**Background**

Grid and water operators inspect masts, lines and bridges in all weathers. They need an all-weather quadcopter that one technician brings by van and that flies the cameras they already own. Several operators buy together by tender, so each figure below will be measured on a delivered aircraft.

**Goals**

- Take-off mass at most 10.5 kg; 7.7 kg with two packs and no payload.
- Payload 5 kg with the smallest packs, 2.8 kg with two packs of 1.75 kg.
- Drive power 3,200 W continuous at 22.2 V, and 55 N of thrust from each rotor in gusts.
- At least 280 mm between the payload's mounting face and the ground.
- Stowed in a van locker 350 mm wide, 800 mm long and 500 mm high. Parts that come off may travel in a bag.
- Set up, stowed and given fresh packs without tools.
- Lifted by one person with one hand at full take-off mass.
- Flies in rain: IP43.
- Satellite positioning to centimetres, with a compass heading.
- A forward view for the pilot; white lamps in front, red behind.

**Constraints**

- Packs: two six-cell lithium-polymer packs side by side, each 75 mm wide, 65 mm high and 172 or 210 mm long.
- Payloads hang on a 54 mm round quick-release coupling, with four M3 on a 32 mm square.
- 120 aircraft a year.
- Price aim 15,000 euros without packs and payload. One-off tooling at most 40,000 euros.
- The maker is a small aircraft and instrument builder with machining, sheet metal, printing, plastics, painting and wiring. Its regular suppliers cover castings, forgings, mouldings, composites, extrusions, springs, circuit boards and motors.

## Design

## Loads the aircraft must fly with

At 10.5 kg the aircraft weighs 103 N, so each rotor hovers at 25.8 N. Full thrust is 4 × 55 = 220 N, 2.1 times the weight. The payload mount carries 5 kg, or 49 N, which full thrust raises to 5 × 220/10.5 = 105 N.

## Rotors, rain and the van locker

1. **Four 533 mm propellers on 605 × 609 mm centres.** Their tips pass 72 mm apart. Propellers of 457 mm would shrink the frame, but need about 17 % more induced power for the same thrust (533/457), and the packs are given.

2. **Motors hang under closed pods.** An upright motor turns its openings to the rain. Hung, it has the pod as a roof, and cooling air leaves downward through the bell.

3. **Gull-wing arms.** The propeller's middle lies 35.5 mm below the pod's underside. A straight arm at the rails' level would lower the propellers by about 33 mm. The arm therefore climbs from its root, and the propellers turn 407.5 mm above the floor.

4. **Arms fold down about fore-and-aft pins.** Folding them back along the body fails: root to rotor is 275 mm, but the roots on one side are only 266 mm apart, so the two arms would collide. Folded down 105°, the frame is about 303 mm wide, 690 long and 435 high without legs and propellers.

5. **Thrust holds the hinge shut.** The pin lies 7 mm below the rail. Full thrust gives 55 N × 223 mm = 12.3 N·m about it and presses the root on the rail's face, so the index plunger carries only the arm's weight. Disc springs and a friction washer hold a loose arm: 1.9 N·m against 1.1 N·m of weight, an estimate to be tested.

6. **Arms cast in A356 aluminium, 1.4 mm thick.** Carbon laminate would be lighter, but 480 hand-laid arms a year don't suit the price. Investment casting round a soluble core gives duct, pod and root in one piece, and stands the motor's heat. A milled 7075 flange carries the hinge.

## Turning 22.2 V into thrust

7. **Direct-drive outrunners, 380 rpm/V.** That constant gives 0.025 N·m/A. At 36 A each motor gives 0.9 N·m for 36 N of thrust. At the controller's 55 A it gives 1.38 N·m for 55 N, or 690 W at 80 rev/s. Hover needs about 26 A. There is no gearbox to wear or to seal.

8. **Thrust goes straight into a bearing.** A collar on the shaft pushes up on the lower of two 6 × 15 × 5 bearings, which seats on a shoulder of the motor base. The mount's flange then presses up on the pod floor, so the bond there isn't peeled.

9. **Packs in parallel.** Full thrust draws at most 4 × 55 = 220 A, or 110 A from each pack, through 150 A plugs and 130 A lugs and terminals. The power board has a 200 A fuse for each pack.

## A body that cools and sheds water

10. **Two milled rails joined by two nylon beams.** The 11 mm rails are spar, hinge and heat sink: the speed controllers lie on the inner face, behind fins cut 8.5 mm deep into the outer one. A folded sheet box would need separate lugs and heat sinks. The deck (1.5 mm) and belly (2.5 mm) are phenolic laminate, which insulates under the power board.

11. **Ventilated, not sealed.** Air enters a filtered inlet in the belly, passes the rails' ducts and hollow arms, and leaves at the motors. The deck is closed apart from one grommet, the power sockets have gaskets and an eave, and the nose has drains. The belly plate runs to 0.3 mm from the rails, for one that stayed clear of the hinges all along would leave 8 mm open at each corner. A rubber seal closes the payload's 18 × 7 mm cable slot round its three leads.

## Handle, packs and payload

12. **One movement opens the pack bay.** Pins on the canopy run in slots of the handle's bars. Once both catches are pulled, raising the handle 20° lifts the canopy's tail about 36 mm; with the strap undone, the packs then slide out rearward. The rear stop has two places, for both pack lengths, and flat thumb screws, for cap screws would need a key at each change. A nylon patch keeps them from shaking loose.

13. **The handle carries the aircraft.** A vertical pull of 103 N acts about 165 mm behind the pivots. Two 3 mm catch pins at 14 mm radius share it: 103 × 165 / (2 × 14) = 607 N each, or 86 MPa in shear. That they bear this isn't shown: the plungers' maker must give a limit that covers jolts and an uneven share, or the pins must grow. The satellite receiver and compass sit in the grip, above the power wiring.

14. **Soft payload mount.** Four silicone dampers of 4 N/mm give 12 Hz with 2.8 kg (√(16,000/2.8)/2π), against about 55 rev/s in hover. Five kilograms sinks them 49/16 = 3.1 mm, and at full thrust 105/16 = 6.6 mm of their 8 mm.

15. **Legs that pull out.** Eight-sided carbon tubes, 25 × 16 mm, can't turn in their sockets. Cam levers clamp them. The skids stand 582 mm apart, clear of the camera.

## Making 120 a year

- **Sintered PA12:** beams, pod caps, lead bushes, grip, nose, cradles, skid tees, pack stop and canopy doublers. These are thirteen shapes; even at 5,000 euros a mould, injection tools would cost 65,000 euros, above the limit.
- **Investment-cast:** the arms, then milled and painted.
- **Milled aluminium:** rails, root flanges, lock blocks, posts, handle bars and brackets, leg sockets, lamp saddles.
- **Turned:** motor mounts, bases, shafts, bells, hubs, bushes, spacers and fold pins.
- **Cut from sheet:** deck and belly routed; pack rack, payload tray, washers, lid, mats, gaskets and cable seal laser-cut. The rack is also bent.
- **Formed:** ABS canopy over one raised tool; foam feet in a two-part mould.
- **Others:** lamp lenses printed in clear and red PETG; a six-layer FR4 power board.
- **Bought:** propellers, stators, magnets, bearings, controllers, autopilot, radio, receiver, camera, coupling, dampers, plungers and carbon tubes.

## Assembly and service

1. Build each bell on its shaft; fit bearings, stator and spacer; close with wave washer and circlip.
2. Screw the flange to the arm; bond in lens, lamp, mount and saddle; fit motor, leads and cap.
3. Fit lock blocks, leg sockets and controllers to the rails, then join rails and beams.
4. Fit belly, cable seal, autopilot, radio, payload mount, power board and nose. Test for shorts, then close the deck.
5. Fit posts, brackets, rack, packs, canopy and handle.
6. Pin the arms on with 50 mm of slack in the phase leads, and set the hinge nuts.
7. Clamp in the legs; fit the propellers, and plug in the packs last.

In service, a pod cap comes off with two screws, and the motor with four more.

## Check against the brief

- **Mass 7.7 kg with packs: missed.** Metal arms and thicker shells bring it to an estimated 8.7 kg. The whole airframe must lose 1.0 kg, and whatever the changes below add, for the four arms weigh only about 0.8 kg together.
- **Payload: missed at 10.5 kg.** About 1.8 kg remains with the 1.75 kg packs, and 4 kg with 1.3 kg of packs. The 1.0 kg saved restores 2.8 kg, and 5 kg too if packs of 0.65 kg can be had in the brief's size: the 172 mm pack drawn weighs 1.75 kg. The buyer must say which packs are meant.
- **3,200 W and 55 N per rotor:** to be tested on a thrust stand. A motor that overheats near 55 A, where it takes 800 W, must grow.
- **Payload height: met,** 315 mm against 280 mm, and 312 mm with 5 kg on the dampers.
- **Locker: met,** 303 × 690 × 435 mm in 350 × 800 × 500 mm, with legs and propellers in the bag.
- **No tools: missed for the propellers,** which need a key for two screws each. Arms, legs, fresh packs and the rear stop need none. Latched bayonet hubs must hold the propellers.
- **One-hand lift: missed,** for the aircraft hangs nose down, though the grip has a finger lip. A carrying loop above the centre of mass must keep it level, on anchors that let the canopy open. The lift is then to be tested.
- **IP43: missed for 1 mm wires,** which pass the drains and the pod vents. Drains, vents and inlet need mesh finer than 1 mm, tested for cooling and drainage. Rain is to be tested; the body breathes.
- **Positioning and heading:** to be tested. The pack leads pass 81 mm from the compass and may add 12 µT at full thrust. Against 20 µT of horizontal earth field that is up to 37° (asin 12/20), so the autopilot corrects the compass by the measured pack current, with factors taken on each aircraft, tied down, up to full thrust. Twisting the leads alone won't do, for the plugs and sockets below, with poles 14 mm apart, would still disturb it.
- **Pilot's view and lamps: met,** by the nose camera and a lamp in each pod, white in the front two and red in the rear two.
- **Packs and coupling: met,** for both pack lengths: the guides leave 152 mm for 2 × 75 mm, the clips 0.6 mm above the 65 mm, and the stop 1 mm behind 172 or 210 mm. The coupling is 54 mm round, with four M3 on a 32 mm square.
- **Price and tooling:** not costed. Sintering, cast arms and the formed canopy serve them. Before release, suppliers' prices and the maker's own work at 120 aircraft a year must be summed against 15,000 euros, and the tools for arms, canopy and feet against 40,000 euros.
- **Other weak spots:** the arm's first mode, estimated near 130 Hz, lies close to the two-blade beat of 110 Hz in hover, and the beat reaches it at about 36 N a rotor (25.8 × (130/110)²). Stiffer arms must lift that mode past full thrust's 161 Hz (110 × √(55/25.8)) without more mass, and a tap test on the built aircraft must confirm it. The packs have no cut-off circuit, so the autopilot lands once they stay below 21 V, or 3.5 V a cell, for 10 s. Power-board switches must refuse unequally charged packs, and cut off empty ones after landing. The model that follows has none of the changes in this list yet; they all hold up its release. Flight time is still to be measured.

design.py (build123d, millimetres) builds the pieces and their assembly, and ends with product, the parts list, where each made piece names the folder of its shop programs. Its other words: bodies: what moves as one, the first standing still; joins: how the copies of a body hold; joints: a tree, each at 0 in the pose drawn; stops: copies that meet at the end of a range; loops: pins that close a linkage; cables: drawn only; order: each copy with the way it comes from, and how far; show: about six seconds of the product at work; along: threaded on before the wire is fixed; carries: the load of its use; yearly: how many are made in a year; spec: the ratings, loads, sizes and flows of such a product; drives: what moves each axis; tools: tool points with their payload; balances: it walks, flies, swims or balances. Part 1 of 4:

FILE: design.py
"""Acecore an all-weather quadcopter with folding gull-wing arms and motors that hang upside down."""

import math
from functools import cache

from build123d import *


# ---------------------------------------------------------------- Airframe
# The nose points to -y. Heights on the airframe count from the underside of the side rails.
# Pieces of a corner or a side are sized for the front left corner, at +x and -y.
DATUM = 409  # the rails' underside above the floor
ROTOR_X, ROTOR_Y = 605 / 2, 609 / 2
CANT = 2  # each rotor's thrust leans toward the middle
PITCH = {2: 0.4, 3: 0.5, 4: 0.7, 5: 0.8, 6: 0.75, 8: 1}  # M6 and M8 are the plungers' fine threads
CLEAR = {2: 2.4, 3: 3.4, 4: 4.5}
INSERT_L = 4  # heat-set inserts, in holes of d + 1

RAIL_IN, RAIL_T, RAIL_H = 74, 11, 38
RAIL_OUT, RAIL_MID = RAIL_IN + RAIL_T, RAIL_IN + RAIL_T / 2
BEAM_BACK, BEAM_NOSE, BEAM_CREASE = 107, 159, 20
BEAM_FACE = [(-142, RAIL_H), (-BEAM_NOSE, BEAM_CREASE), (-147, 0)]  # y, z: shared by beam, rail and root flange
BEAM_WALL = 1.8
BEAM_SCREWS = [(-141, 6), (-113, 6), (-138, 32)]
BEAM_FLOOR_SCREW = (45, -127)
BEAM_WINDOWS = [(-38.5, 49), (0, 20), (38.5, 49)]  # for the wires and the air: x and width
HEAD_BORE, HEAD_SINK = 6, 3.2  # counterbore for an M3 cap screw
SUNK_HEAD = 2.24 * 3  # ISO 10642 M3
DUCT, DUCT_SIZE = (-131, 19), (30, 16, 5)  # wires and cooling air pass here into the arm
RIB_Y, RIB_HOLES, ESC_Z = (24, 78), (11, 27), 19  # blind mounting points beside the fins, and the controllers' screws
FIN_SLOT, FIN_PITCH, FIN_COUNT, FIN_DEEP, FIN_LONG = 3, 4.2, 11, 8.5, 32
RAIL_THREAD = 6.5
RAIL_CORNER = 0.5  # rounds the corners that a hand meets
RAIL_POCKETS, RAIL_POCKET_Z, RAIL_POCKET_DEEP = [(-93, 22), (0, 36), (93, 22)], (4, 28), 6  # y and length
POST_SCREW_Y = (103, 121)
DECK_SCREW_Y = (0, *(s * y for y in (*RIB_Y, *POST_SCREW_Y) for s in (-1, 1)))
BELLY_SCREW_Y = tuple(s * y for y in RIB_Y for s in (-1, 1))
DECK_T, BELLY_T = 1.5, 2.5
DECK_TOP, DECK_END, BELLY_END = RAIL_H + DECK_T, 140, 146

# ---------------------------------------------------------------- Arm fold
FOLD_X, FOLD_Z, FOLD_RANGE = RAIL_MID, -7, 105  # folded, the aircraft is 300 wide and parked blades clear each other by 24
FOLD_PIN, FOLD_STEP, FOLD_PLAY, LEAD_IN = 5, 7, 0.04, 0.3
LUG_Y, LUG_LOW = ((-139, -131), (-107, -99)), -13
# The pin's step draws the knuckle against a friction washer with three disc springs, 900 N: 1.9 N m, against 1.1 N m of the arm's weight.
FRICTION_D, FRICTION_T = 10, 1
DISC, DISC_CONE, DISCS, DISC_SEAT = (10, 5.2, 0.5), 0.06, 3, 1  # DIN 2093 A 10, nested on a plain washer, pressed from a cone of 0.25
KNUCKLE_Y = (LUG_Y[0][1] + 0.5, LUG_Y[1][0] - FRICTION_T)
KNUCKLE_IN, KNUCKLE_TOP = 5.4, 4.2  # from the pin
# the knuckle's heel meets the rail's underside when the arm is folded
KNUCKLE_HEEL = (-FOLD_Z - KNUCKLE_IN * math.sin(math.radians(FOLD_RANGE))) / math.cos(math.radians(FOLD_RANGE))
FLANGE_T, FLANGE_BACK, FLANGE_LOW = 3, LUG_Y[1][1], 0.5
SPIGOT_L, SPIGOT_WALL, SPIGOT_PLAY, BOND = 2.5, 1.2, 0.03, 0.1  # the spigot locates the arm and takes its twist
ROOT_SCREWS, ROOT_THREAD = [(-141, 6.5), (-116, 6.5), (-137, 32), (-117, 32)], 8  # they take its bending: 190 N each at full thrust
LOCK_X, LOCK_Z, LOCK_PIN, LOCK_THREAD = 95.5, 30, 4, 8
LOCK_EAR, LOCK_EAR_L, LOCK_REACH, LOCK_LOW = 5.5, 12, 102, 23
LOCK_HOLE, LOCK_MOUTH, LOCK_RAMP = LOCK_PIN + 0.2, LOCK_PIN + 1, 30  # the ramp pushes the pin back as the arm is raised
LOCK_BLOCK_W, LOCK_SCREW_Z, LOCK_TAP = 15, (12, 24), 6
DOWEL, DOWEL_SLIP, DOWEL_DEEP, LOCK_DOWELS = (3, 8), 3.02, 5.5, [(-4.5, 18), (4.5, 18)]  # pressed in the lock block, they place it on the rail
LOCK_Y = FLANGE_BACK + 0.5 + LOCK_BLOCK_W / 2

# ---------------------------------------------------------------- Arm and pod
ROOT_X = RAIL_OUT + FLANGE_T
ARM_WALL = 1.4
ROOT_WALL, ROOT_BOSS = 3, (7, 11)  # the root's end wall, and its screw bosses across and long
ARM_EDGE = 2.2  # blend at each crease
# x, y, heading; heights of keel, lower crease, upper crease and ridge; half width; how far upper crease and keel stand back
ARM_ROWS = [
    (ROOT_X, -133, 0, 1, BEAM_CREASE, 34, RAIL_H, 26, 13, 12),
    (101, -133, 0, 1, 21, 42, 46, 26, 15, 12),
    (115, -133, 0, 8, 29, 53, 57, 25, 15, 11),
    (138, -133, 2, 29, 46, 71, 75, 24, 14, 10),
    (157, -136, 16, 43, 52, 84, 88, 23, 11, 8),
    (175, -145, 34, 48, 54, 86, 91, 22, 7, 6),
    (194, -162, 45, 47, 53, 82, 88, 21, 5, 5),
    (231, -201, 47, 44, 49, 75, 84, 19, 4, 5),
    (259, -232, 50, 41, 46, 69, 80, 18, 3, 5),
    (274, -254, 57, 39, 44, 65, 78, 20, 2, 6),
    (284, -273, 60, 39, 44, 61, 72, 23, 2, 8),
    (292, -287, 60, 39, 44, 58, 67, 23, 2, 8),
]
ARM_STATIONS = 27
POD_SEAT = 34  # the pod's underside; heights in pod and motor count from here
POD_HEADING = 60
POD_CREASE, POD_TOP = 22, 41
# height; reach outward and toward the arm; half width
POD_ROWS = [(0, 37.5, 38, 37.5), (POD_CREASE, 43, 66, 39), (POD_TOP - 2, 39.5, 56, 35.5), (POD_TOP - 0.6, 38.7, 55, 34.7), (POD_TOP, 37.2, 53.5, 33.2)]
CAP_SEAM, CAP_WALL = -30, 1.4  # the cap ends at the seam, toward the arm
LAMP_Z, LAMP_SLOT, LAMP_SEAT, LENS_BACK = 15, (28, 4.6), 34, 35.5
LAMP_BOARD = (26, 8, 1.6)
SADDLE_Z = (6, 18)  # the lamp's heat bridge to the motor mount
POD_HOLE_R, CAP_SCREW_AT, DRAIN_AT = 33.2, (115, -115), 180  # through mount and pod floor
CAP_BOSS_D, CAP_SPACER = 8, (5, 14)  # each boss stands on a spacer, so that its screw clamps mount and floor too
CAP_BOSS_LOW = ARM_WALL + CAP_SPACER[1]

# ---------------------------------------------------------------- Motor: outrunner 4814, 380 rpm/V, 800 W
MOUNT_D, MOUNT_SKIRT, MOUNT_FLANGE, MOUNT_WALL = 75, 10, 2, 1
CUP_BORE, CUP_D, CUP_ROOF, CUP_TOP = 58, 60, 13, 15
MOTOR_SCREW_R = 15
VENT_R, VENT_W, VENT_ARC = 18.5, 8, 32  # air and phase leads
LINER = 0.9  # wall and flange of the bush round the leads
BASE_D, BASE_LOW, TUBE_D, TUBE_END, PILOT_H = 49, 9, 19, -14, 1.5
BEARING_BORE, BEARING_D, BEARING_W, BEARING_LAND = 6, 15, 5, 8.9  # 696 ZZ
BEARING_Z = (TUBE_END, 6.5)
SEAT_FIT, JOURNAL_PLAY = 0.006, 0.008  # the outer rings are pressed in, M6; the shaft slides through the inner rings, g6
PRELOAD_H = 0.6  # the wave washer under the circlip, free 1.2, holds both bearings at 15 N
SPACER_BORE, SPACER_D, SPACER_L = 6.1, 8, BEARING_Z[1] - BEARING_Z[0] - BEARING_W - 0.05  # between the inner rings; it keeps any greater force off the balls
STATOR_D, STACK, STACK_LOW, SLOTS, POLES, AIR_GAP = 48, 14, -10, 18, 24, 0.4
BELL_D, BELL_BORE, BELL_TOP, BELL_SEAM, BELL_LOW = 56, 53.6, 6, -16, -23.5
MAGNET_SEAT, RING_STEP, RING_RAMP = 52.6, -12.5, 1  # the ring is thicker behind the magnets, whose flux it carries
BELL_FLOOR, BELL_POCKET, BELL_SPIGOT, BELL_HUB = 1.5, 51.6, 2.5, 19
WINDOWS, WINDOW_H, WINDOW_ARC, WINDOW_CUTTER = 12, 3.5, 8, 10
WINDOW_Z, WINDOW_CENTRE = (BELL_SEAM + BELL_LOW) / 2, 30
FLOOR_HOLES, FLOOR_HOLE_D, FLOOR_HOLE_R = 6, 10, 18
COLLAR_D, COLLAR_LOW, SHAFT_TOP, FLAT_DEEP, FLAT_W = 8.5, -15.5, 14.2, 0.5, 4
CLIP_GROOVE, CLIP_SLOT, CLIP_T = 5.7, 0.8, 0.7  # DIN 471 6 x 0.7
HUB_D, HUB_TOP, HUB_EDGE, PROP_SEAT, HUB_SCREW_R = 22, -26, 0.4, -33, 6.5
PROP_PILOT, PROP_SCREW_R = 4, 6  # propeller seat: two M3 at 12 round a 4 mm pilot
PROP_D, PROP_HUB, WASHER_D, WASHER_T = 533, 5, 19, 1.5
PROP_Z = PROP_SEAT - PROP_HUB / 2
# radius, chord, lead and rise of the leading edge, thickness, twist
BLADE_ROWS = [(8, 19, 9.5, 0, 4.4, 0), (22, 20, 10, 0.8, 4.4, 5), (40, 31, 12, 2.5, 4.4, 17), (62, 44, 15, 3.5, 4.2, 18), (90, 47, 16, 3.2, 3.8, 16),
              (140, 43, 15, 1.5, 3.2, 11), (200, 34, 13, -0.6, 2.4, 7.5), (250, 25, 10, -2.4, 1.7, 6), (PROP_D / 2 - 0.2, 17, 6, -3.2, 1.1, 6)]
BLADE_ANGLES = (11, -13, 44, -32)

# ---------------------------------------------------------------- Canopy and handle
CANOPY_WALL = 1
ROOF_EXTRA = 0.2  # the sheet thins less on the roof
CANOPY_SKIRT = 10  # the skin runs down to here before it is trimmed
# y; half width at the skirt; half width and height of the flank's crease and of the shoulder; height of the crown
CANOPY_ROWS = [
    (-181, 63, 62, 25, 55, 33, 34),
    (-170, 74, 73, 37, 62, 48, 50),
    (-152, 89, 87, 46, 69, 69, 71),
    (-132, 98, 96, 52, 76, 90, 92),
    (-112, 101, 99, 58, 81, 108, 111),
    (-90, 102, 99, 62, 82, 118, 122),
    (-60, 101, 98, 66, 82, 120, 126),
    (-10, 98, 95, 78, 82, 120, 126),
    (50, 97, 93, 90, 82, 118, 123),
    (120, 95, 91, 98, 81, 116, 118),
    (166, 89, 84, 98, 72, 109, 111),
]
CANOPY_RIM, RIM_R = [(-200, 36), (-172, 36), (-152, 42), (-125, 51), (-100, 51), (-80, 46), (10, 46), (68, 73), (100, 97), (190, 106)], 15  # y, z
# the sunk panel in the roof: y, half width, depth
PANEL_ROWS = [(-122, 39, -1), (-114, 42, 3.6), (-105, 47, 4.5), (-90, 50, 3.5), (-72, 50, 2.6), (-45, 49, 2.2), (-10, 48, 2.2), (28, 47, 2), (62, 46, 1.5), (70, 45, -1)]
CANOPY_HINGE = (-112, 59)
POST_X, POST_W, POST_FOOT, POST_TOP = (75, 89.5), 7, 3, 63
BUSH_D, BUSH_L, BUSH_EDGE, BUSH_FLANGE = 8, 9.6, 0.3, (13, 1.5)  # bonded through the canopy's flanks
DOUBLER = (32, 15)  # spreads each bush's load over the flank
BAR_IN, BAR_OUT, BAR_W, BAR_REACH = 98, 106, 20, 97
HANDLE_PIVOT, HANDLE_FOOT, BAR_ANGLE, HANDLE_RANGE = (24, 56), 124, 39, 20
PIVOT_D, SLOT_PIN, SLOT_START, SLOT_SPARE, SLOT_RECESS = 5, 4, 45, 1.5, (7.6, 3.6)  # the pin never reaches the slot's ends
SOLE_FROM, SOLE_TOE, SOLE_HEEL = 4, 13, 15  # toe and heel of each bar land on its bracket's foot, shut and open
SLOT_PIN_X = BAR_OUT - SLOT_RECESS[1] + 0.2 - 6  # the pin's shoulder seats on the canopy here
CATCH_R, CATCH_PIN, CATCH_HOLE, CATCH_THREAD = 14, 3, 3.1, 6
BRACKET_X, BRACKET_FOOT, BRACKET_Y = (BAR_OUT + 0.1, BAR_OUT + 5.9), 4, (-5, 38)
BAR_SCREWS = [(98, 119.8), (111, 119.8)]
TAB_X, TAB_Y, TAB_LOW = 91, (93.5, 116), 115.5
# y; half width and height of the lower edge and of the shoulder; heights of the hump's foot, the hump and the underside
HANDLE_ROWS = [
    (93, BAR_OUT, HANDLE_FOOT, 96, 131, 134, 135.5, 127),
    (110, BAR_OUT, HANDLE_FOOT, 90, 143, 145, 149, 128),
    (126, BAR_OUT, HANDLE_FOOT, 90, 144, 146, 156, 129),
    (178, 98, 133, 89, 144, 146, 156, 135),
    (194, 84, 138, 78, 144, 146, 155, 139),
]
HUMP_FOOT, HUMP_TOP = 57, 32  # half widths
HANDLE_WALL = 1.5
FIELD_Y = 155  # where the arched field on the hump begins
LIP_HALF, LIP_T, LIP_LOW = 48, 5, 123  # the fingers hook round it, for the aircraft hangs nose down
GNSS_Y, GNSS_D, GNSS_H, LID_Z, LID_SCREW_X = 141, 46, 16, 127.5, 34

# ---------------------------------------------------------------- Nose and payload mount
NOSE_WALL, NOSE_BACK = 1.6, -90
NOSE_LIP, NOSE_LIP_X = (-141, -134), 60  # reaches under the belly plate, at the front and at the cheeks, and keeps the beam's drip out
NOSE_DRAIN, NOSE_DRAIN_D = (35, -147), 6  # at the floor's front, which lies lowest in forward flight
# height; half width at the cheeks and of the front; y of the front
NOSE_ROWS = [(-BELLY_T, 73, 50, -150), (-11, 73.5, 50, -160), (-29, 70.5, 47, -166), (-43, 62, 43, -161)]
SNOUT_ROWS = [(-18, 36, 31, -174), (-42, 44, 38, -178), (-49, 39, 34, -168)]
BROW_HALF, BROW_DIP = 17, 3  # the facet above the snout dips to the middle
CAMERA_Z, CAMERA_Y, CAMERA_WALL, CAMERA_THREAD = -28, -171, 2, 12
CAMERA_SIZE, CAMERA_SCREWS, CAMERA_SEAT, FOCUS_ROOM = (16, 16, 14), [(-4, 10.5), (4, 10.5)], 3, 0.5  # screwed from below, so that the lens is free to focus
CRADLE_X, CRADLE_L, CRADLE_TOP, CRADLE_H = (45, 65), 124, -57, 11
CRADLE_TOE = (30, 14)  # its ends reach in to this x, over this length
CRADLE_POST, CRADLE_POST_D = (59, 56), 10
# Four hollow dampers of 4 N/mm: 19 Hz with 1 kg and 12 Hz with 2.8 kg, against 55 rev/s in hover. 5 kg sinks them 3.2 of their 8 mm.
DAMPER_AT, DAMPER_D, DAMPER_H, DAMPER_END, DAMPER_WALL = (55, 32), 20, 20, 14.4, 1.5
TRAY_Z, TRAY_T = CRADLE_TOP + DAMPER_H, 2.5
HANGER_R, HANGER_L, HANGER_THREAD = 19, 25, 6
COUPLING_TOP, COUPLING_D, COUPLING_H, COUPLING_BORE, ADAPTER_H = TRAY_Z - HANGER_L, 54, 15, 40, 17
COUPLING_PORT_Y, COUPLING_PORT = 18, (18, 6, 4)  # keyed socket for the payload's power, control and video

# ---------------------------------------------------------------- Legs: lengths count along the strut from the skid's axis
SKID_SPACING, LEG_LEAN = 582, 23
STRUT_SIZE, STRUT_CHAMFER, STRUT_R, TUBE_WALL = (16, 25), 4.5, 3.1, 1  # eight-sided carbon tube 25 x 16
STRUT_ENDS = (10, 460)
SOCKET_MOUTH, SOCKET_WALL, SOCKET_BACK, SOCKET_PLAY = 432, 2.5, 8, 0.06
MOUTH_DEEP, MOUTH_ANGLE = 1.5, 30  # leads the strut in
SOCKET_SCREWS = [(y, z) for y in (-9, 9) for z in (9, 23)]
CLAMP_X, TEE_CLAMP_X, EAR_RIM, EAR_HALF, EAR_H, SLIT, SLIT_L = 16.5, 14.8, 4.2, 6, 11, 1.2, 26
EAR_OUT, TEE_EAR_OUT = CLAMP_X + EAR_RIM, TEE_CLAMP_X + EAR_RIM
SLIT_SAW, SLIT_SAW_AT = 45, (27, 9)
SOCKET_STUD, TEE_STUD = 18, 16  # of the two cam levers; a lock nut sets each
TEE_TOP, TEE_HALF, TEE_WALL, TEE_EAR = 54, 42, 2, 5
SKID_D, SKID_L = 16, 454
FOOT_D, FOOT_L, FOOT_DEEP = 32, 48, 40

# ---------------------------------------------------------------- Packs and electronics
RACK_Z, RACK_T, RACK_BEND, PAD_T = DECK_TOP + 3, 1.5, 1.5, 1
BAY_FRONT, BAY_L = -90, 210
PACK, PACK_GAP = (75, 172, 65), 1
PACK_Y, PACK_BACK = BAY_FRONT + PACK[1] / 2, BAY_FRONT + PACK[1]
PACK_Z, PACKS_HALF = RACK_Z + RACK_T + PAD_T, PACK[0] + PACK_GAP / 2
# Each pack slides between padded guides under a padded clip and drops in ahead of the rear stop; the strap holds it down there.
CLIP_W, CLIP_REACH, CLIP_FLARE, BUMPER, BUMPER_Z = 30, 11, 10, (28, 10, 2), PACK_Z + 11
GUIDE_Y, GUIDE_H, PACK_TILT = (-50, -20), 14, 2.3
STOP_HALF, STOP_L, STOP_H, STOP_SEAT, STOP_SCREW = 60, 20, 7.5, 4.2, (30, 7)
STOP_NOTCH, THUMB_HEAD, THUMB_L = 24, (12, 2.5), 8  # fingers reach the thumb screws' heads, which stay below the packs' way
STOP_Y = (PACK_BACK + 1, BAY_FRONT + BAY_L + 1)  # its face, for the packs drawn and for the longest
STRAP_Y, STRAP_W, STRAP_T, BUCKLE_Z = 55, 20, 1.2, PACK_Z + 16  # the buckle lies in the open, below the canopy's rim
GLAND_AT, GLAND_D = (66, -97), 5  # ahead of the packs, which slide out to the rear
PANEL_Y, PANEL_HALF, PANEL_Z, PANEL_T, EAVE = 160, 56, (2, 28), 3, 10  # the tail's panel for plugs and arming button
POWER_SOCKET, POWER_SOCKET_SIZE, POWER_SOCKET_SCREW, POLE_PITCH = (30, 14), (26, 13), 17, 14  # x and z; QS8 panel socket
SOCKET_FLANGE, GASKET_T, GASKET_SQUEEZE = (42, 19, 3), 1, 0.2
BUTTON_D = 12
INLET_Y, INLET_SLOT, INLET_PITCH, INLET_COUNT, FILTER = 84, (36, 4), 9, 8, (78, 44, 3)
LEAD_SEAL, SEALED_LEADS = (26, 14, 2), [(-5, 2), (0, 2.6), (5, 2)]  # x and diameter of the payload's leads
ESC_Y, ESC = sum(RIB_Y) / 2, (10, 46, 26)
BOARD, BOARD_Y, BOARD_HOLES, STANDOFF = (104, 92, 2), 59, (47, 41), 8
BOARD_CORNER, TERMINAL, LUG_T = 3, (10, 10, 6), 1
TERMINAL_PINS, TERMINAL_HOLE = [(2.54 * (i - 1.5), 2.54 * (k - 1.5)) for i in range(4) for k in range(4)], 1.5
BOARD_TOP = STANDOFF + BOARD[2]
TERMINAL_TOP = BOARD_TOP + TERMINAL[2]
# on the left half of the power board: plus and minus of the pack and of the front and rear controller
PACK_PADS = [(POWER_SOCKET[0] - 1 + s * POLE_PITCH / 2, 98) for s in (-1, 1)]
FRONT_PADS, REAR_PADS = [(33.5, 30), (46, 30)], [(33.5, 72), (46, 72)]
DRIVE_PADS = FRONT_PADS + REAR_PADS
PACK_WIRE, DRIVE_WIRE, LUG_REACH = 6.5, 4, 12  # 8 and 12 AWG
PACK_LEAD_Z, PAIR_PITCH = PACK_Z + 14, PACK_WIRE + 0.1  # a pack's leads leave it low and side by side, as a twin lead, for the compass lies above them
FRONT_LAMP_PORT, REAR_LAMP_PORT, PILOT_PORT, RADIO_PORT, PAYLOAD_PORT, PORT_H = (27.5, 19), (35, 84), (16, 19), (-5, 19), (7, 35), 4.25
PILOT_Y, CARRIER, CUBE, CARRIER_SCREWS = -19, (80, 46, 12), (38, 38, 22), (35, 18)
CARRIER_PORTS = (26, 7, 13)  # middle, and pitches across and along
RADIO_Y, RADIO, RADIO_SCREW_X = -68, (60, 32, 12), 25


LOW = (Align.CENTER, Align.CENTER, Align.MIN)
HIGH = (Align.CENTER, Align.CENTER, Align.MAX)


# ================================================================ Outlines and skins
def polar(radius, angle, centre=(0, 0)):
    return centre[0] + radius * math.cos(math.radians(angle)), centre[1] + radius * math.sin(math.radians(angle))


def both_sides(half):
    """A closed outline from its half at +x."""
    return [*half, *[(-x, y) for x, y in reversed(half) if x]]


def across(y):
    """The plane square to Y at y, with x and z as its own coordinates."""
    return Plane.XZ.offset(-y)


def inset(points, wall, slopes=(0, 0), flare=0):
    """A counter-clockwise outline moved in by wall. The skin that it belongs to climbs by slopes, below and above, and widens by flare."""
    lines = []
    for a, b in zip(points, points[1:] + points[:1]):
        inward = Vector(a[1] - b[1], b[0] - a[0]).normalized()
        lines.append((inward, inward.dot(Vector(a)) + wall * math.hypot(1, abs(inward.Y) * slopes[inward.Y < 0] + abs(inward.X) * flare)))
    return [((c * n.Y - d * m.Y) / m.cross(n).Z, (d * m.X - c * n.X) / m.cross(n).Z) for (m, c), (n, d) in zip(lines[-1:] + lines, lines)]


def blended(plane, points, blend):
    """An outline on plane whose corners are blended over that length."""
    corners = [plane.from_local_coords(p) for p in points]
    toward = lambda p, q: p + (q - p) * (blend / math.hypot((q - p).length, 2.2 * blend))
    edges = []
    for before, here, after in zip(corners[-1:] + corners, corners, corners[1:] + corners[:1]):
        edges += [Edge.make_bezier(toward(here, before), here, toward(here, after)), Edge.make_line(toward(here, after), toward(after, here))]
    return Wire(edges)


def even(rows, count, lead):
    """Rows at even steps of their first lead columns, on curves that pass through the given ones and never overshoot."""
    steps = [math.dist(a[:lead], b[:lead]) for a, b in zip(rows, rows[1:])]
    rates = [[(v - u) / h for u, v in zip(a, b)] for a, b, h in zip(rows, rows[1:], steps)]
    slopes = [rates[0], *([2 * p * q / (p + q) if p * q > 0 else 0 for p, q in zip(a, b)] for a, b in zip(rates, rates[1:])), rates[-1]]
    out = []
    for i in range(count):
        s, k = i * sum(steps) / (count - 1), 0
        while k < len(steps) - 1 and s > steps[k]:
            s, k = s - steps[k], k + 1
        t, h = s / steps[k], steps[k]
        out.append([(1 + 2 * t) * (1 - t) ** 2 * a + t * (1 - t) ** 2 * h * p + t * t * (3 - 2 * t) * b + t * t * (t - 1) * h * q
                    for a, b, p, q in zip(rows[k], rows[k + 1], slopes[k], slopes[k + 1])])
    return out


def arm_section(row):
    """The arm's eight corners, seen from the tip: across (toward the body's middle) and up."""
    keel, lower, upper, ridge, half, brow, chin = row[3:]
    return [(chin - half, keel), (half - 6, keel), (half, keel + 7), (half - 1, ridge - 8), (half - 7, ridge), (brow + 8 - half, ridge), (brow - half, upper), (-half, lower)]


def arm_plane(row):
    x, y, heading = row[:3]
    return Plane((x, y, 0), x_dir=(*polar(1, 90 - heading), 0), z_dir=(*polar(1, -heading), 0))


@cache
def arm_skin(wall=0.0):
    rows = even(ARM_ROWS, ARM_STATIONS, 2)
    near = [(rows[max(k - 1, 0)], rows[min(k + 1, len(rows) - 1)]) for k in range(len(rows))]
    climb = lambda column: [(b[column] - a[column]) / math.dist(a[:2], b[:2]) for a, b in near]
    wires = [blended(arm_plane(r), inset(arm_section(r), wall, slopes), ARM_EDGE) for r, slopes in zip(rows, zip(climb(3), climb(6)))]
    return Solid.make_loft(wires)


def egg(z, out, back, half):
    points = [((out if math.cos(t) > 0 else back) * math.cos(t), half * math.sin(t), z) for t in (math.pi + k * math.pi / 12 for k in range(24))]
    return Wire([Edge.make_spline([Vector(p) for p in points], periodic=True, parameters=list(range(25)))])


@cache
def pod_skin():
    return Solid.make_loft([egg(*row) for row in POD_ROWS], ruled=True)


def pod_room(wall):
    (_, *low), (_, *wide), (_, *high) = POD_ROWS[:3]
    floor = [a + (b - a) * wall / POD_CREASE for a, b in zip(low, wide)]
    return Solid.make_loft([egg(z, out - wall, back - 1.6 * wall, half - wall) for z, (out, back, half) in ((wall, floor), (POD_CREASE, wide), (POD_TOP - wall, high))], ruled=True)


def canopy_skin(wall=0.0):
    """With wall: the inside, which runs out past the tail."""
    rows, wires = even(CANOPY_ROWS, 25, 1), []
    for k, (y, skirt, flank, flank_z, shoulder, shoulder_z, crown) in enumerate(rows):
        a, b = rows[max(k - 1, 0)], rows[min(k + 1, len(rows) - 1)]
        outline = both_sides([(skirt, CANOPY_SKIRT), (flank, flank_z), (shoulder, shoulder_z), (0.45 * shoulder, crown)])
        flare, climb = ((b[column] - a[column]) / (b[0] - a[0]) for column in (2, 6))
        wires.append(blended(across(y + wall * (b is rows[k])), inset(outline, wall, (0, climb), flare), 4.5))
    return Solid.make_loft(wires)


def panel_scoop(grow):
    """What the sunk panel takes out of the roof: deepest behind the brow, running out toward the handle."""
    roof = {round(r[0]): r[6] for r in even(CANOPY_ROWS, 700, 1)}
    wires = []
    for y, half, deep in even(PANEL_ROWS, 25, 1):
        floor = roof[round(y)] - deep - grow * math.hypot(1, (roof[round(y) + 1] - roof[round(y) - 1]) / 2)
        wires.append(Wire.make_polygon([(x, y, z) for x, z in both_sides([(half - 3 + grow / 3, floor), (half + 8 + grow / 3, floor + 9)])]))
    return Solid.make_loft(wires)


def handle_section(row):
    _, edge, edge_z, shoulder, shoulder_z, foot, hump, under = row
    return both_sides([(HUMP_FOOT, under), (edge - 14, edge_z), (edge, edge_z), (shoulder, shoulder_z), (HUMP_FOOT, foot), (HUMP_TOP, hump)])


def facets(planes, outlines):
    return Solid.make_loft([Wire.make_polygon([plane.from_local_coords(p) for p in points]) for plane, points in zip(planes, outlines)], ruled=True)


def nose_skin(wall=0.0):
    """With wall: the room inside, which is open at the top."""
    rows = [(NOSE_ROWS[0][0] + wall, *NOSE_ROWS[0][1:]), *NOSE_ROWS[:-1], (NOSE_ROWS[-1][0] + wall, *NOSE_ROWS[-1][1:])][not wall :]
    plans = [both_sides([(front, y + 0.6 * wall * (z > -20)), (cheek, -146), (cheek, -142), (cheek - 8, -134), (cheek - 12, NOSE_BACK)]) for z, cheek, front, y in rows]
    return facets([Plane.XY.offset(row[0]) for row in rows], [inset(p, 1.1 * wall) for p in plans])


def snout_skin():
    plans = [both_sides([(front, y), (side, y + 9), (side, -152)]) for _, side, front, y in SNOUT_ROWS]
    return facets([Plane.XY.offset(r[0]) for r in SNOUT_ROWS], plans)


def strut_outline(grow=0.0, plane=Plane.XY, corner=None):
    x, y, cut = STRUT_SIZE[0] / 2, STRUT_SIZE[1] / 2, STRUT_CHAMFER
    with BuildSketch(plane) as outline:
        Polygon(*inset(both_sides([(x - cut, -y), (x, cut - y), (x, y - cut), (x - cut, y)]), -grow), align=None)
        fillet(outline.vertices(), corner or STRUT_R + grow)
    return outline.sketch


def duct_outline(x, grow=0.0):
    """The way for wires and air from the rail into the arm, on the plane at x."""
    with BuildSketch(Plane.YZ.offset(x)) as outline:
        with Locations(DUCT):
            RectangleRounded(DUCT_SIZE[0] + 2 * grow, DUCT_SIZE[1] + 2 * grow, DUCT_SIZE[2] + grow)
    return outline.sketch


def vent_outline(z, angles=(0, 90, 180, 270), grow=0.0):
    with BuildSketch(Plane.XY.offset(z)) as outline:
        for angle in angles:
            SlotArc(Edge.make_circle(VENT_R, start_angle=angle - VENT_ARC / 2, end_angle=angle + VENT_ARC / 2), VENT_W + 2 * grow)
    return outline.sketch


# ================================================================ Features
def facing(point, way):
    """The place of a hole or screw: its z points out of the work."""
    return Location(Plane(point, z_dir=way))


def ring_of(radius, z, way, count=4, start=45):
    return [facing((*polar(radius, start + 360 * k / count), z), (0, 0, way)) for k in range(count)]


def four(x, y):
    return [(x, -y), (-x, -y), (-x, y), (x, y)]


def bore(places, d, depth):
    with Locations(*places):
        Cylinder(d / 2, depth, align=HIGH, mode=Mode.SUBTRACT)


def tap(places, d, depth):
    """A blind thread at its major diameter, over the tap drill's run-out."""
    bore(places, d, depth)
    bore(places, d - PITCH[d], depth + 3 * PITCH[d])


def insert_holes(places, d, depth=INSERT_L + 2):
    bore(places, d + 1, depth)


def lead_in(places, d):
    with Locations(*places):
        Cone(d / 2, d / 2 + LEAD_IN, LEAD_IN, align=HIGH, mode=Mode.SUBTRACT)


def turned(*outline, mode=Mode.ADD):
    """Adds the solid of revolution of (radius, z) corners."""
    revolve(Face(Wire.make_polygon([(r, 0, z) for r, z in outline])), Axis.Z, mode=mode)


def block(xs, ys, zs, mode=Mode.ADD):
    with Locations((sum(xs) / 2, sum(ys) / 2, sum(zs) / 2)):
        Box(abs(xs[1] - xs[0]), abs(ys[1] - ys[0]), abs(zs[1] - zs[0]), mode=mode)


def mirrored_piece(piece):
    with BuildPart() as other:
        add(piece)
        mirror(about=Plane.YZ, mode=Mode.REPLACE)
    return other.part


UP, DOWN, OUT, IN, FORE, AFT = (0, 0, 1), (0, 0, -1), (1, 0, 0), (-1, 0, 0), (0, -1, 0), (0, 1, 0)
MOTOR = Pos(ROTOR_X, -ROTOR_Y, POD_SEAT + PROP_Z) * Rot(0, 0, -45) * Rot(0, -CANT, 0) * Pos(0, 0, -PROP_Z) * Rot(0, 0, 45 - POD_HEADING)
LEG = Pos(SKID_SPACING / 2, 0, FOOT_D / 2 - DATUM) * Rot(0, -LEG_LEAN, 0)
SOCKET = LEG * Pos(0, 0, SOCKET_MOUTH)
SLOT_PIN_AT = polar(SLOT_START, BAR_ANGLE, HANDLE_PIVOT)
CATCH_AT = polar(CATCH_R, 180, HANDLE_PIVOT)


def slot_end():
    """How far the canopy's pin lies along its slot with the handle raised."""
    way = Vector(polar(1, BAR_ANGLE + HANDLE_RANGE))
    pivot, pin = Vector(HANDLE_PIVOT) - Vector(CANOPY_HINGE), Vector(SLOT_PIN_AT) - Vector(CANOPY_HINGE)
    return math.sqrt(pivot.dot(way) ** 2 - pivot.length**2 + pin.length**2) - pivot.dot(way)


SLOT_END = slot_end()


# ================================================================ Centre body
RAIL_OUTLINE = [*BEAM_FACE, *[(-y, z) for y, z in reversed(BEAM_FACE)]]
LUGS = [*LUG_Y, *[(-b, -a) for a, b in LUG_Y]]
LUG_RELIEF = 2.25
RELIEFS = [(s * y, 0) for y in (LUG_Y[0][1] + LUG_RELIEF, LUG_Y[1][0] - LUG_RELIEF) for s in (1, -1)]
RELIEF_LIPS = [(s * y, 0) for y in (LUG_Y[0][1] + 2 * LUG_RELIEF, LUG_Y[1][0] - 2 * LUG_RELIEF) for s in (1, -1)]
FIN_Y = [s * (ESC_Y + (k - (FIN_COUNT - 1) / 2) * FIN_PITCH) for s in (-1, 1) for k in range(FIN_COUNT)]
RAIL_BEAM_HOLES = [(s * y, z) for y, z in BEAM_SCREWS for s in (1, -1)]
RAIL_LOCK_HOLES = [(s * LOCK_Y, z) for z in LOCK_SCREW_Z for s in (1, -1)]
RAIL_DOWEL_HOLES = [(s * LOCK_Y + y, z) for y, z in LOCK_DOWELS for s in (1, -1)]
RAIL_ESC_HOLES = [(y, ESC_Z) for y in BELLY_SCREW_Y]
RAIL_RIB_HOLES = [facing((RAIL_T, y, z), OUT) for y in BELLY_SCREW_Y for z in RIB_HOLES]
lug_faces = lambda y, way: [facing((FOLD_X - RAIL_IN, s * y, FOLD_Z), (0, s * way[1], 0)) for s in (1, -1)]
STEP_MOUTHS, PIN_MOUTHS = lug_faces(LUG_Y[0][0], FORE), lug_faces(LUG_Y[1][0], FORE)


def make_side_rail():
    """Spar, heat sink and hinge lugs of one side; x = 0 is its inner face."""
    outside = lambda holes: [facing((RAIL_T, y, z), OUT) for y, z in holes]
    with BuildPart() as rail:
        with BuildSketch(Plane.YZ) as outline:
            Polygon(*RAIL_OUTLINE, align=None)
            for a, b in LUGS:
                with Locations(((a + b) / 2, LUG_LOW)):
                    RectangleRounded(b - a, 3 - LUG_LOW, 1, align=(Align.CENTER, Align.MIN))
            fillet(outline.vertices().filter_by(lambda v: abs(v.Y) < 0.1 and -round(abs(v.X)) in (LUG_Y[0][0], LUG_Y[1][1])), LUG_RELIEF)
            with Locations(*RELIEFS):  # the knuckle's heel lands between these
                Circle(LUG_RELIEF, mode=Mode.SUBTRACT)
            fillet(outline.vertices().filter_by(lambda v: any(math.dist((v.X, v.Y), at) < 0.1 for at in RAIL_OUTLINE + RELIEF_LIPS)), RAIL_CORNER)
            with Locations(DUCT, (-DUCT[0], DUCT[1])):
                RectangleRounded(*DUCT_SIZE, mode=Mode.SUBTRACT)
        extrude(amount=RAIL_T)
        with BuildSketch(Plane.YZ.offset(RAIL_T)):
            with Locations(*[(y, RAIL_H / 2) for y in FIN_Y]):
                SlotOverall(FIN_LONG, FIN_SLOT, rotation=90)
        extrude(amount=-FIN_DEEP, mode=Mode.SUBTRACT)
        with BuildSketch(Plane.YZ):
            for y, long in RAIL_POCKETS:
                with Locations((y, sum(RAIL_POCKET_Z) / 2)):
                    RectangleRounded(long, RAIL_POCKET_Z[1] - RAIL_POCKET_Z[0], 4.5)
        extrude(amount=RAIL_POCKET_DEEP, mode=Mode.SUBTRACT)
        bore(outside(RAIL_BEAM_HOLES + RAIL_LOCK_HOLES), CLEAR[3], RAIL_T)
        bore(outside(RAIL_BEAM_HOLES), HEAD_BORE, HEAD_SINK)
        bore(outside(SOCKET_SCREWS), CLEAR[4], RAIL_T)
        bore(outside(RAIL_DOWEL_HOLES), DOWEL_SLIP, RAIL_T)
        bore(outside(RAIL_ESC_HOLES), 3, RAIL_T)
        tap(RAIL_RIB_HOLES, 3, RAIL_THREAD)
        tap([facing((RAIL_T / 2, y, RAIL_H), UP) for y in DECK_SCREW_Y], 3, RAIL_THREAD)
        tap([facing((RAIL_T / 2, y, 0), DOWN) for y in BELLY_SCREW_Y], 3, RAIL_THREAD)
        bore(STEP_MOUTHS, FOLD_STEP, LUG_Y[0][1] - LUG_Y[0][0])
        bore(PIN_MOUTHS, FOLD_PIN, LUG_Y[1][1] - LUG_Y[1][0])
        lead_in(STEP_MOUTHS, FOLD_STEP)
    return rail.part


def make_cross_beam():
    section = [(-BEAM_BACK, 0), (-BEAM_BACK, RAIL_H), *BEAM_FACE]
    ends = [facing((s * RAIL_IN, y, z), (s, 0, 0)) for y, z in BEAM_SCREWS for s in (1, -1)]
    floor = [facing((s * BEAM_FLOOR_SCREW[0], BEAM_FLOOR_SCREW[1], 0), DOWN) for s in (1, -1)]
    with BuildPart() as beam:
        with BuildSketch(Plane.YZ):
            Polygon(*section, align=None)
            Polygon(*inset(section, BEAM_WALL), align=None, mode=Mode.SUBTRACT)
        extrude(amount=RAIL_IN, both=True)
        with Locations(*ends):
            Cylinder(5, 9, align=HIGH)
        with Locations(*floor):
            Cylinder(4.5, 8, align=HIGH)
        with BuildSketch(across(-BEAM_BACK)):
            for x, wide in BEAM_WINDOWS:
                with Locations((x, DUCT[1])):
                    RectangleRounded(wide, 24, 6)
        extrude(amount=BEAM_WALL, mode=Mode.SUBTRACT)
        insert_holes(ends + floor, 3)
    return beam.part


on_panel = lambda x, out=0: Location(Plane((x, PANEL_Y + out, POWER_SOCKET[1]), x_dir=OUT, z_dir=AFT))
POWER_SOCKET_X = [s * POWER_SOCKET[0] for s in (1, -1)]
POWER_SCREW_X = [x + s * POWER_SOCKET_SCREW for x in POWER_SOCKET_X for s in (1, -1)]


def make_tail_beam():
    """The cross beam with an upright panel under an eave, so that no rain runs into its sockets."""
    (low, high), inside = PANEL_Z, -BEAM_FACE[0][0]
    screws = [on_panel(x) for x in POWER_SCREW_X]
    with BuildPart() as beam:
        add(make_cross_beam(), rotation=(0, 0, 180))
        with BuildSketch(Plane.YZ):
            Polygon((inside, low), (PANEL_Y, low), (PANEL_Y, high - 1), (PANEL_Y + EAVE, high - 3), (PANEL_Y + EAVE, high - 3 + BEAM_WALL), (inside, high + 5), align=None)
        extrude(amount=PANEL_HALF, both=True)
        block((BEAM_WALL - PANEL_HALF, PANEL_HALF - BEAM_WALL), (inside, PANEL_Y - PANEL_T), (low + BEAM_WALL, high - 1), Mode.SUBTRACT)
        with Locations(*screws):
            Cylinder(4, 7.5, align=HIGH)
        with Locations(*map(on_panel, POWER_SOCKET_X)):
            Box(POWER_SOCKET_SIZE[0] + 0.6, POWER_SOCKET_SIZE[1] + 0.6, 12, align=HIGH, mode=Mode.SUBTRACT)
        insert_holes(screws, 3)
        bore([on_panel(0)], BUTTON_D + 0.3, PANEL_T)
    return beam.part


def socket_flange_outline():
    with BuildSketch() as outline:
        RectangleRounded(*SOCKET_FLANGE[:2], 3)
        with PolarLocations(POWER_SOCKET_SCREW, 2):
            Circle(CLEAR[3] / 2, mode=Mode.SUBTRACT)
    return outline.sketch


def make_socket_gasket():
    with BuildPart() as gasket:
        with BuildSketch():
            add(socket_flange_outline())
            RectangleRounded(POWER_SOCKET_SIZE[0] + 0.6, POWER_SOCKET_SIZE[1] + 0.6, 0.5, mode=Mode.SUBTRACT)
        extrude(amount=GASKET_T)
    return gasket.part


DECK_HOLES = [(s * RAIL_MID, y) for y in DECK_SCREW_Y for s in (1, -1)]


def make_deck():
    """A closed roof over the electronics: its one lead passes a grommet under the canopy's nose."""
    with BuildPart() as deck:
        with BuildSketch():
            RectangleRounded(2 * RAIL_OUT, 2 * DECK_END, 5)
            with Locations(*DECK_HOLES):
                Circle(CLEAR[3] / 2, mode=Mode.SUBTRACT)
            with Locations(GLAND_AT):
                Circle(GLAND_D / 2, mode=Mode.SUBTRACT)
        extrude(amount=DECK_T)
    return deck.part


BELLY_RAIL_HOLES = [(s * RAIL_MID, y) for y in BELLY_SCREW_Y for s in (1, -1)]
BELLY_BEAM_HOLES = four(BEAM_FLOOR_SCREW[0], -BEAM_FLOOR_SCREW[1])
BOARD_POSTS = [(x, BOARD_Y + y) for x, y in four(*BOARD_HOLES)]
CARRIER_HOLES = [(x, PILOT_Y + y) for x, y in four(*CARRIER_SCREWS)]
RADIO_HOLES = [(s * RADIO_SCREW_X, RADIO_Y) for s in (1, -1)]
BELLY_HOLES = BELLY_RAIL_HOLES + BELLY_BEAM_HOLES + BOARD_POSTS + CARRIER_HOLES + RADIO_HOLES + four(*CRADLE_POST)
NOSE_LEAD, PAYLOAD_LEAD = (0, -98), (0, 8)  # cable holes
BELLY_CORNER = (RAIL_IN - 0.3, BEAM_BACK + 0.5)  # closes the body beside the rail's lugs and laps under the beam, clear of the knuckle


def make_belly_plate():
    edge, lap = BELLY_CORNER
    quarter = [(66, -BELLY_END), (66, -lap), (edge, -lap), (edge, -87.4), (RAIL_OUT - 1, -84)]
    with BuildPart() as belly:
        with BuildSketch() as outline:
            Polygon(*both_sides([*quarter, *[(x, -y) for x, y in reversed(quarter)]]), align=None)
            fillet(outline.vertices().filter_by(lambda v: math.dist((abs(v.X), abs(v.Y)), BELLY_CORNER) > 0.1), 4)
            with Locations(*BELLY_HOLES):
                Circle(CLEAR[3] / 2, mode=Mode.SUBTRACT)
            with Locations(NOSE_LEAD, PAYLOAD_LEAD):
                SlotOverall(18, 7, mode=Mode.SUBTRACT)
            with Locations((0, INLET_Y)), GridLocations(INLET_PITCH, 0, INLET_COUNT, 1):  # air inlet, out of the rain
                SlotOverall(*INLET_SLOT, rotation=90, mode=Mode.SUBTRACT)
        extrude(amount=BELLY_T)
    return belly.part


def make_air_filter():
    """Open-celled foam over the inlet, which keeps the rotors' spray off the power board."""
    with BuildPart() as mat:
        with BuildSketch():
            RectangleRounded(*FILTER[:2], 3)
        extrude(amount=FILTER[2])
    return mat.part


def make_lead_seal():
    """Closes the payload's cable slot from below; a knife slit from each hole to the edge lets its lead in."""
    with BuildPart() as seal:
        with BuildSketch():
            RectangleRounded(*LEAD_SEAL[:2], 3)
            for x, d in SEALED_LEADS:
                with Locations((x, 0)):
                    Circle(d / 2 + 0.1, mode=Mode.SUBTRACT)
        extrude(amount=LEAD_SEAL[2])
    return seal.part


RACK_HOLES = four(RAIL_MID, RIB_Y[1])
STOP_HOLES = [(s * STOP_SCREW[0], y + STOP_SCREW[1]) for y in STOP_Y for s in (1, -1)]
PACK_X, CLINCH_HOLE = (PACK[0] + PACK_GAP) / 2, 4.2
RACK_WINDOWS = [(s * PACK_X, y, 56, long) for s in (1, -1) for y, long in ((-52, 44), (0, 44), (52, 44))]
RACK_FRONT, RACK_BACK = BAY_FRONT + 2, STOP_HOLES[-1][1] + 6
CLIP_FACE, GUIDE_FACE = BAY_FRONT - BUMPER[2], PACKS_HALF + PACK_GAP / 2 + BUMPER[2]
CLIP_ROOT, GUIDE_ROOT = CLIP_FACE + RACK_BEND, GUIDE_FACE - RACK_BEND  # where their bends begin
CLIP_H = PAD_T + PACK[2] + 0.5 + BUMPER[2] - 2 * RACK_BEND  # between its two bends
GUIDE_LEG = GUIDE_H - RACK_T - RACK_BEND


def rack_floor():
    ear, waist, screw = RAIL_OUT - 1, RAIL_IN - 2, RIB_Y[1]
    strap = STRAP_Y - STRAP_W / 2
    with BuildSketch() as floor:
        Polygon(*both_sides([(ear, RACK_FRONT), (ear, 6 - screw), (waist, 8 - screw), (waist, strap - 6), (PACKS_HALF, strap - 2), (PACKS_HALF, screw - 10), (ear, screw - 6),
                             (ear, screw + 6), (STOP_HALF, screw + 14), (STOP_SCREW[0] + 8, RACK_BACK)]), align=None)
        fillet(floor.vertices(), 3)
        with Locations(*[(s * PACK_X, CLIP_ROOT) for s in (1, -1)]):
            Rectangle(CLIP_W, 5, align=(Align.CENTER, Align.MIN))
        with Locations((0, sum(GUIDE_Y) / 2)):
            Rectangle(2 * GUIDE_ROOT, GUIDE_Y[1] - GUIDE_Y[0])
        with Locations(*RACK_HOLES):
            Circle(CLEAR[3] / 2, mode=Mode.SUBTRACT)
        with Locations(*STOP_HOLES):
            Circle(CLINCH_HOLE / 2, mode=Mode.SUBTRACT)
        for x, y, wide, long in [*RACK_WINDOWS, (0, (STOP_HOLES[0][1] + STOP_HOLES[-1][1]) / 2, 2 * STOP_SCREW[0] + 10, 26)]:
            with Locations((x, y)):
                RectangleRounded(wide, long, 6, mode=Mode.SUBTRACT)
    return floor.sketch

def flange_section(plane, root, *legs):
    """The rack's sheet from root on: each leg is (bend, straight length), and every bend turns the same way, the first one upward."""
    here, heading = Vector(root, RACK_T), 0
    with BuildSketch(plane) as section:
        for bend, long in legs:
            centre = here + Vector(polar(RACK_BEND, heading + 90))
            with BuildLine():
                inner, outer = (CenterArc(centre, r, heading - 90, bend) for r in (RACK_BEND, RACK_BEND + RACK_T))
                heading += bend
                along = Vector(polar(long, heading))
                Polyline(inner @ 1, inner @ 1 + along, outer @ 1 + along, outer @ 1)
                Line(inner @ 0, outer @ 0)
            make_face()
            here = inner @ 1 + along
    return section.sketch


def make_battery_rack():
    with BuildPart() as rack:
        extrude(rack_floor(), amount=RACK_T, dir=UP)
        for s in (1, -1):
            extrude(flange_section(Plane((s * PACK_X, 0, 0), x_dir=FORE, z_dir=IN), -CLIP_ROOT, (90, CLIP_H), (90 - CLIP_FLARE, CLIP_REACH)), amount=CLIP_W / 2, both=True)
            extrude(flange_section(Plane((0, sum(GUIDE_Y) / 2, 0), x_dir=(s, 0, 0), z_dir=(0, -s, 0)), GUIDE_ROOT, (90, GUIDE_LEG)), amount=(GUIDE_Y[1] - GUIDE_Y[0]) / 2, both=True)
    return rack.part


def make_pack_bumper():
    with BuildPart() as bumper:
        with BuildSketch():
            RectangleRounded(*BUMPER[:2], 2)
        extrude(amount=BUMPER[2])
    return bumper.part


def make_pack_stop():
    """The packs ride up its ramp and drop in ahead of its face, which lies on y = 0."""
    screws = [facing((s * STOP_SCREW[0], STOP_SCREW[1], STOP_H), UP) for s in (1, -1)]
    with BuildPart() as stop:
        with BuildSketch(Plane.YZ) as section:
            Polygon((0, 0), (STOP_L, 0), (STOP_L, 1), (STOP_L - 8, STOP_H), (0, STOP_H), align=None)
            fillet(section.vertices().group_by(Axis.Y)[-1], 1.5)
        extrude(amount=STOP_HALF, both=True)
        web = STOP_NOTCH / 2 + 2
        for xs in ((2 - STOP_HALF, -STOP_SCREW[0] - web), (web - STOP_SCREW[0], STOP_SCREW[0] - web), (STOP_SCREW[0] + web, STOP_HALF - 2)):
            block(xs, (2.5, STOP_L - 8), (0, STOP_H - 2), Mode.SUBTRACT)
        bore(screws, CLEAR[3], STOP_H)
        for s in (1, -1):  # open to front and rear, for the fingers
            block((s * STOP_SCREW[0] - STOP_NOTCH / 2, s * STOP_SCREW[0] + STOP_NOTCH / 2), (-1, STOP_L + 1), (STOP_SEAT, STOP_H + 1), Mode.SUBTRACT)
    return stop.part


def make_pack_mat():
    """Cushions the packs; it overhangs the rack's edges, so that no pouch meets them."""
    overhang = 1.5
    with BuildPart() as mat:
        with BuildSketch():
            with Locations((0, PACK_Y)):
                RectangleRounded(2 * PACKS_HALF, PACK[1], 3)
            for x, y, wide, long in RACK_WINDOWS:
                with Locations((x, y)):
                    RectangleRounded(wide - 2 * overhang, long - 2 * overhang, 6, mode=Mode.SUBTRACT)
        extrude(amount=PAD_T)
    return mat.part


def make_power_board():
    with BuildPart() as board:
        with BuildSketch():
            RectangleRounded(*BOARD[:2], BOARD_CORNER)
            with Locations(*four(*BOARD_HOLES)):
                Circle(1.6, mode=Mode.SUBTRACT)
            with Locations(*[(s * x, y - BOARD_Y) for x, y in PACK_PADS + DRIVE_PADS for s in (1, -1)]), Locations(*TERMINAL_PINS):
                Circle(TERMINAL_HOLE / 2, mode=Mode.SUBTRACT)
        extrude(amount=BOARD[2])
    return board.part


# ================================================================ Arm, root and lock
def pod_holes(z, angles=(*CAP_SCREW_AT, DRAIN_AT), way=UP):
    """The cap's two screws, and the drain for what rain gets past its seam."""
    return [facing((*polar(POD_HOLE_R, angle), z), way) for angle in angles]


def lamp_slot(x, play=0.0):
    with BuildSketch(Plane.YZ.offset(x)) as slot:
        with Locations((0, LAMP_Z)):
            SlotOverall(LAMP_SLOT[0] - 2 * play, LAMP_SLOT[1] - 2 * play)
    return slot.sketch


@cache
def arm_body():
    """Arm and pod of the front left and rear right corners as one solid, about the airframe's datum."""
    with BuildPart() as body:
        add(arm_skin(), clean=False)
        add(MOTOR * pod_skin(), clean=False)
    return body.part


ROOT_HOLES = [facing((ROOT_X, y, z), IN) for y, z in ROOT_SCREWS]
ROOT_BORE = SPIGOT_WALL + SPIGOT_PLAY  # wider than the duct, all round


@cache
def arm_room():
    """The duct and the pod's hollow, which is open where the cap sits."""
    with BuildPart() as pod:
        add(pod_room(ARM_WALL))
        block((CAP_SEAM, 60), (-60, 60), (POD_CREASE, 60))
    with BuildPart() as room:
        add(arm_skin(ARM_WALL), clean=False)
        with Locations((ROOT_X, ARM_ROWS[0][1], RAIL_H / 2)):  # the end wall
            Box(2 * ROOT_WALL, 80, 80, mode=Mode.SUBTRACT)
        with BuildSketch(Plane.YZ.offset(ROOT_X)):  # the bosses, each webbed to the skin
            for y, z in ROOT_SCREWS:
                SlotArc(Edge.make_line((y, z), (y, z + math.copysign(20, z - DUCT[1]))), ROOT_BOSS[0])
        extrude(amount=ROOT_BOSS[1], clean=False, mode=Mode.SUBTRACT)
        add(MOTOR * pod.part, clean=False)
    return room.part


@cache
def make_arm_a():
    with BuildPart() as pod_openings:
        Cylinder(CUP_D / 2 + BOND, 3 * ARM_WALL)  # takes the motor mount
        extrude(lamp_slot(LAMP_SEAT), amount=12)
        with Locations(*pod_holes(0)):
            Cylinder(CLEAR[3] / 2, 3 * ARM_WALL)
    with BuildPart() as arm:
        add(arm_body(), clean=False)
        add(arm_room(), clean=False, mode=Mode.SUBTRACT)
        add(MOTOR * pod_openings.part, clean=False, mode=Mode.SUBTRACT)
        extrude(duct_outline(ROOT_X, ROOT_BORE), amount=ROOT_BOSS[1], dir=OUT, clean=False, mode=Mode.SUBTRACT)  # takes the flange's spigot
        tap(ROOT_HOLES, 3, ROOT_THREAD)
    return arm.part


def make_arm_b():
    return mirrored_piece(make_arm_a())


def make_pod_cap():
    _, out, back, half = POD_ROWS[1]
    with BuildPart() as lip:
        extrude(Face(egg(POD_CREASE - 2.5, out - ARM_WALL - 0.9, back - 5, half - ARM_WALL - 0.45)), amount=2.5, dir=UP)
        extrude(Face(egg(POD_CREASE, out - 1, back - 3, half - 1)), amount=1.5, dir=UP)
        extrude(Face(egg(POD_CREASE - 3, out - ARM_WALL - 2.2, back - 7, half - ARM_WALL - 1.7)), amount=5, dir=UP, mode=Mode.SUBTRACT)
        block((-80, -12), (-60, 60), (0, 60), Mode.SUBTRACT)
    with BuildPart() as bosses:
        with Locations(*pod_holes(CAP_BOSS_LOW, CAP_SCREW_AT)):
            Cylinder(CAP_BOSS_D / 2, POD_TOP - CAP_BOSS_LOW, align=LOW)
        add(pod_room(CAP_WALL / 2), mode=Mode.INTERSECT)
    with BuildPart() as cap:
        add(pod_skin())
        add(pod_room(CAP_WALL), mode=Mode.SUBTRACT)
        block((CAP_SEAM + BOND, 60), (-60, 60), (POD_CREASE, 60), Mode.INTERSECT)
        add(lip.part)
        add(bosses.part)
        insert_holes(pod_holes(CAP_BOSS_LOW, CAP_SCREW_AT, DOWN), 3, 9.5)
    return cap.part


def make_lamp_lens():
    with BuildPart() as lens:
        extrude(lamp_slot(LENS_BACK, BOND), amount=12)
        add(pod_skin(), mode=Mode.INTERSECT)
        wide, high, _ = LAMP_BOARD
        block((LAMP_SEAT, LENS_BACK), (1 - wide / 2, wide / 2 - 1), (LAMP_Z - high / 2, LAMP_Z + high / 2))  # frame for the lamp
        block((LAMP_SEAT, LENS_BACK), (-9.5, 9.5), (LAMP_Z - 1.9, LAMP_Z + 1.9), Mode.SUBTRACT)
    return lens.part


SADDLE_FACE = LAMP_SEAT - LAMP_BOARD[2]


def make_lamp_saddle():
    """Leads the lamp's heat into the motor mount, which lies in the cooling air."""
    with BuildPart() as saddle:
        with BuildSketch(Plane.XY.offset(SADDLE_Z[0])):
            with Locations((SADDLE_FACE, 0)):
                Rectangle(4.5, LAMP_BOARD[0], align=(Align.MAX, Align.CENTER))
            Circle(CUP_D / 2 + BOND, mode=Mode.SUBTRACT)
        extrude(amount=SADDLE_Z[1] - SADDLE_Z[0])
    return saddle.part


@cache
def make_root_flange_a():
    """Screwed to the arm's root; x = 0 is the face that thrust presses on the rail."""
    pin, (chin, _) = FOLD_X - RAIL_OUT, BEAM_FACE[2]
    with BuildPart() as flange:
        with BuildSketch(Plane.YZ):
            Polygon(*BEAM_FACE[:2], (chin, FLANGE_LOW), (FLANGE_BACK, FLANGE_LOW), (FLANGE_BACK, RAIL_H), align=None)
            with Locations((KNUCKLE_Y[0] - LUG_RELIEF, FLANGE_LOW), (KNUCKLE_Y[1] + LUG_RELIEF, FLANGE_LOW)):
                Circle(LUG_RELIEF, mode=Mode.SUBTRACT)
        extrude(amount=FLANGE_T)
        extrude(duct_outline(FLANGE_T, SPIGOT_WALL), amount=SPIGOT_L, dir=OUT)
        extrude(duct_outline(0), amount=FLANGE_T + SPIGOT_L, dir=OUT, mode=Mode.SUBTRACT)
        block((pin - KNUCKLE_IN, 0), KNUCKLE_Y, (FOLD_Z + KNUCKLE_HEEL, FOLD_Z + KNUCKLE_TOP))
        block((0, FLANGE_T), KNUCKLE_Y, (FOLD_Z + KNUCKLE_HEEL, FLANGE_LOW))
        block((FLANGE_T, FLANGE_T + LOCK_EAR_L), (FLANGE_BACK - LOCK_EAR, FLANGE_BACK), (LOCK_LOW, RAIL_H))  # the lock pin's ear
        with BuildSketch():  # the lock pin's ramp
            Polygon((0, FLANGE_BACK - LOCK_PIN), (LOCK_PIN / math.tan(math.radians(LOCK_RAMP)), FLANGE_BACK), (0, FLANGE_BACK), align=None)
        extrude(amount=RAIL_H, mode=Mode.SUBTRACT)
        bore([facing((pin, KNUCKLE_Y[0], FOLD_Z), FORE)], FOLD_PIN, KNUCKLE_Y[1] - KNUCKLE_Y[0])
        lead_in([facing((pin, KNUCKLE_Y[0], FOLD_Z), FORE)], FOLD_PIN)
        with Locations(*[facing((0, y, z), IN) for y, z in ROOT_SCREWS]):
            CounterSinkHole(CLEAR[3] / 2, SUNK_HEAD / 2, FLANGE_T, counter_sink_angle=90)
        with Locations(facing((LOCK_X - RAIL_OUT, FLANGE_BACK, LOCK_Z), AFT)):
            CounterSinkHole(LOCK_HOLE / 2, LOCK_MOUTH / 2, LOCK_EAR, counter_sink_angle=90)
    return flange.part


def make_root_flange_b():
    return mirrored_piece(make_root_flange_a())


PIN_STEP, PIN_GRIP, PIN_THREAD, PIN_SLOT = KNUCKLE_Y[0] - LUG_Y[0][0], LUG_Y[1][1] - LUG_Y[0][0], 10, (1.5, 1.5)
PIN_R, STEP_R, PIN_L = (FOLD_PIN - FOLD_PLAY) / 2, (FOLD_STEP - FOLD_PLAY) / 2, PIN_GRIP + PIN_THREAD
PIN_PROFILE = [(STEP_R - 0.3, 0), (STEP_R, 0.3), (STEP_R, PIN_STEP - 0.3), (STEP_R - 0.3, PIN_STEP), (PIN_R, PIN_STEP), (PIN_R, PIN_L - 0.6), (PIN_R - 0.6, PIN_L)]


def groove(d, low, wide):
    turned((d / 2, low), (d, low), (d, low + wide), (d / 2, low + wide), mode=Mode.SUBTRACT)


def make_fold_pin():
    """Its step passes the outer lug and bears on the knuckle; a driver holds it by the slot while its nut is set."""
    with BuildPart() as pin:
        turned((0, 0), *PIN_PROFILE, (0, PIN_L))
        Box(2 * FOLD_STEP, *PIN_SLOT, align=LOW, mode=Mode.SUBTRACT)
    return pin.part
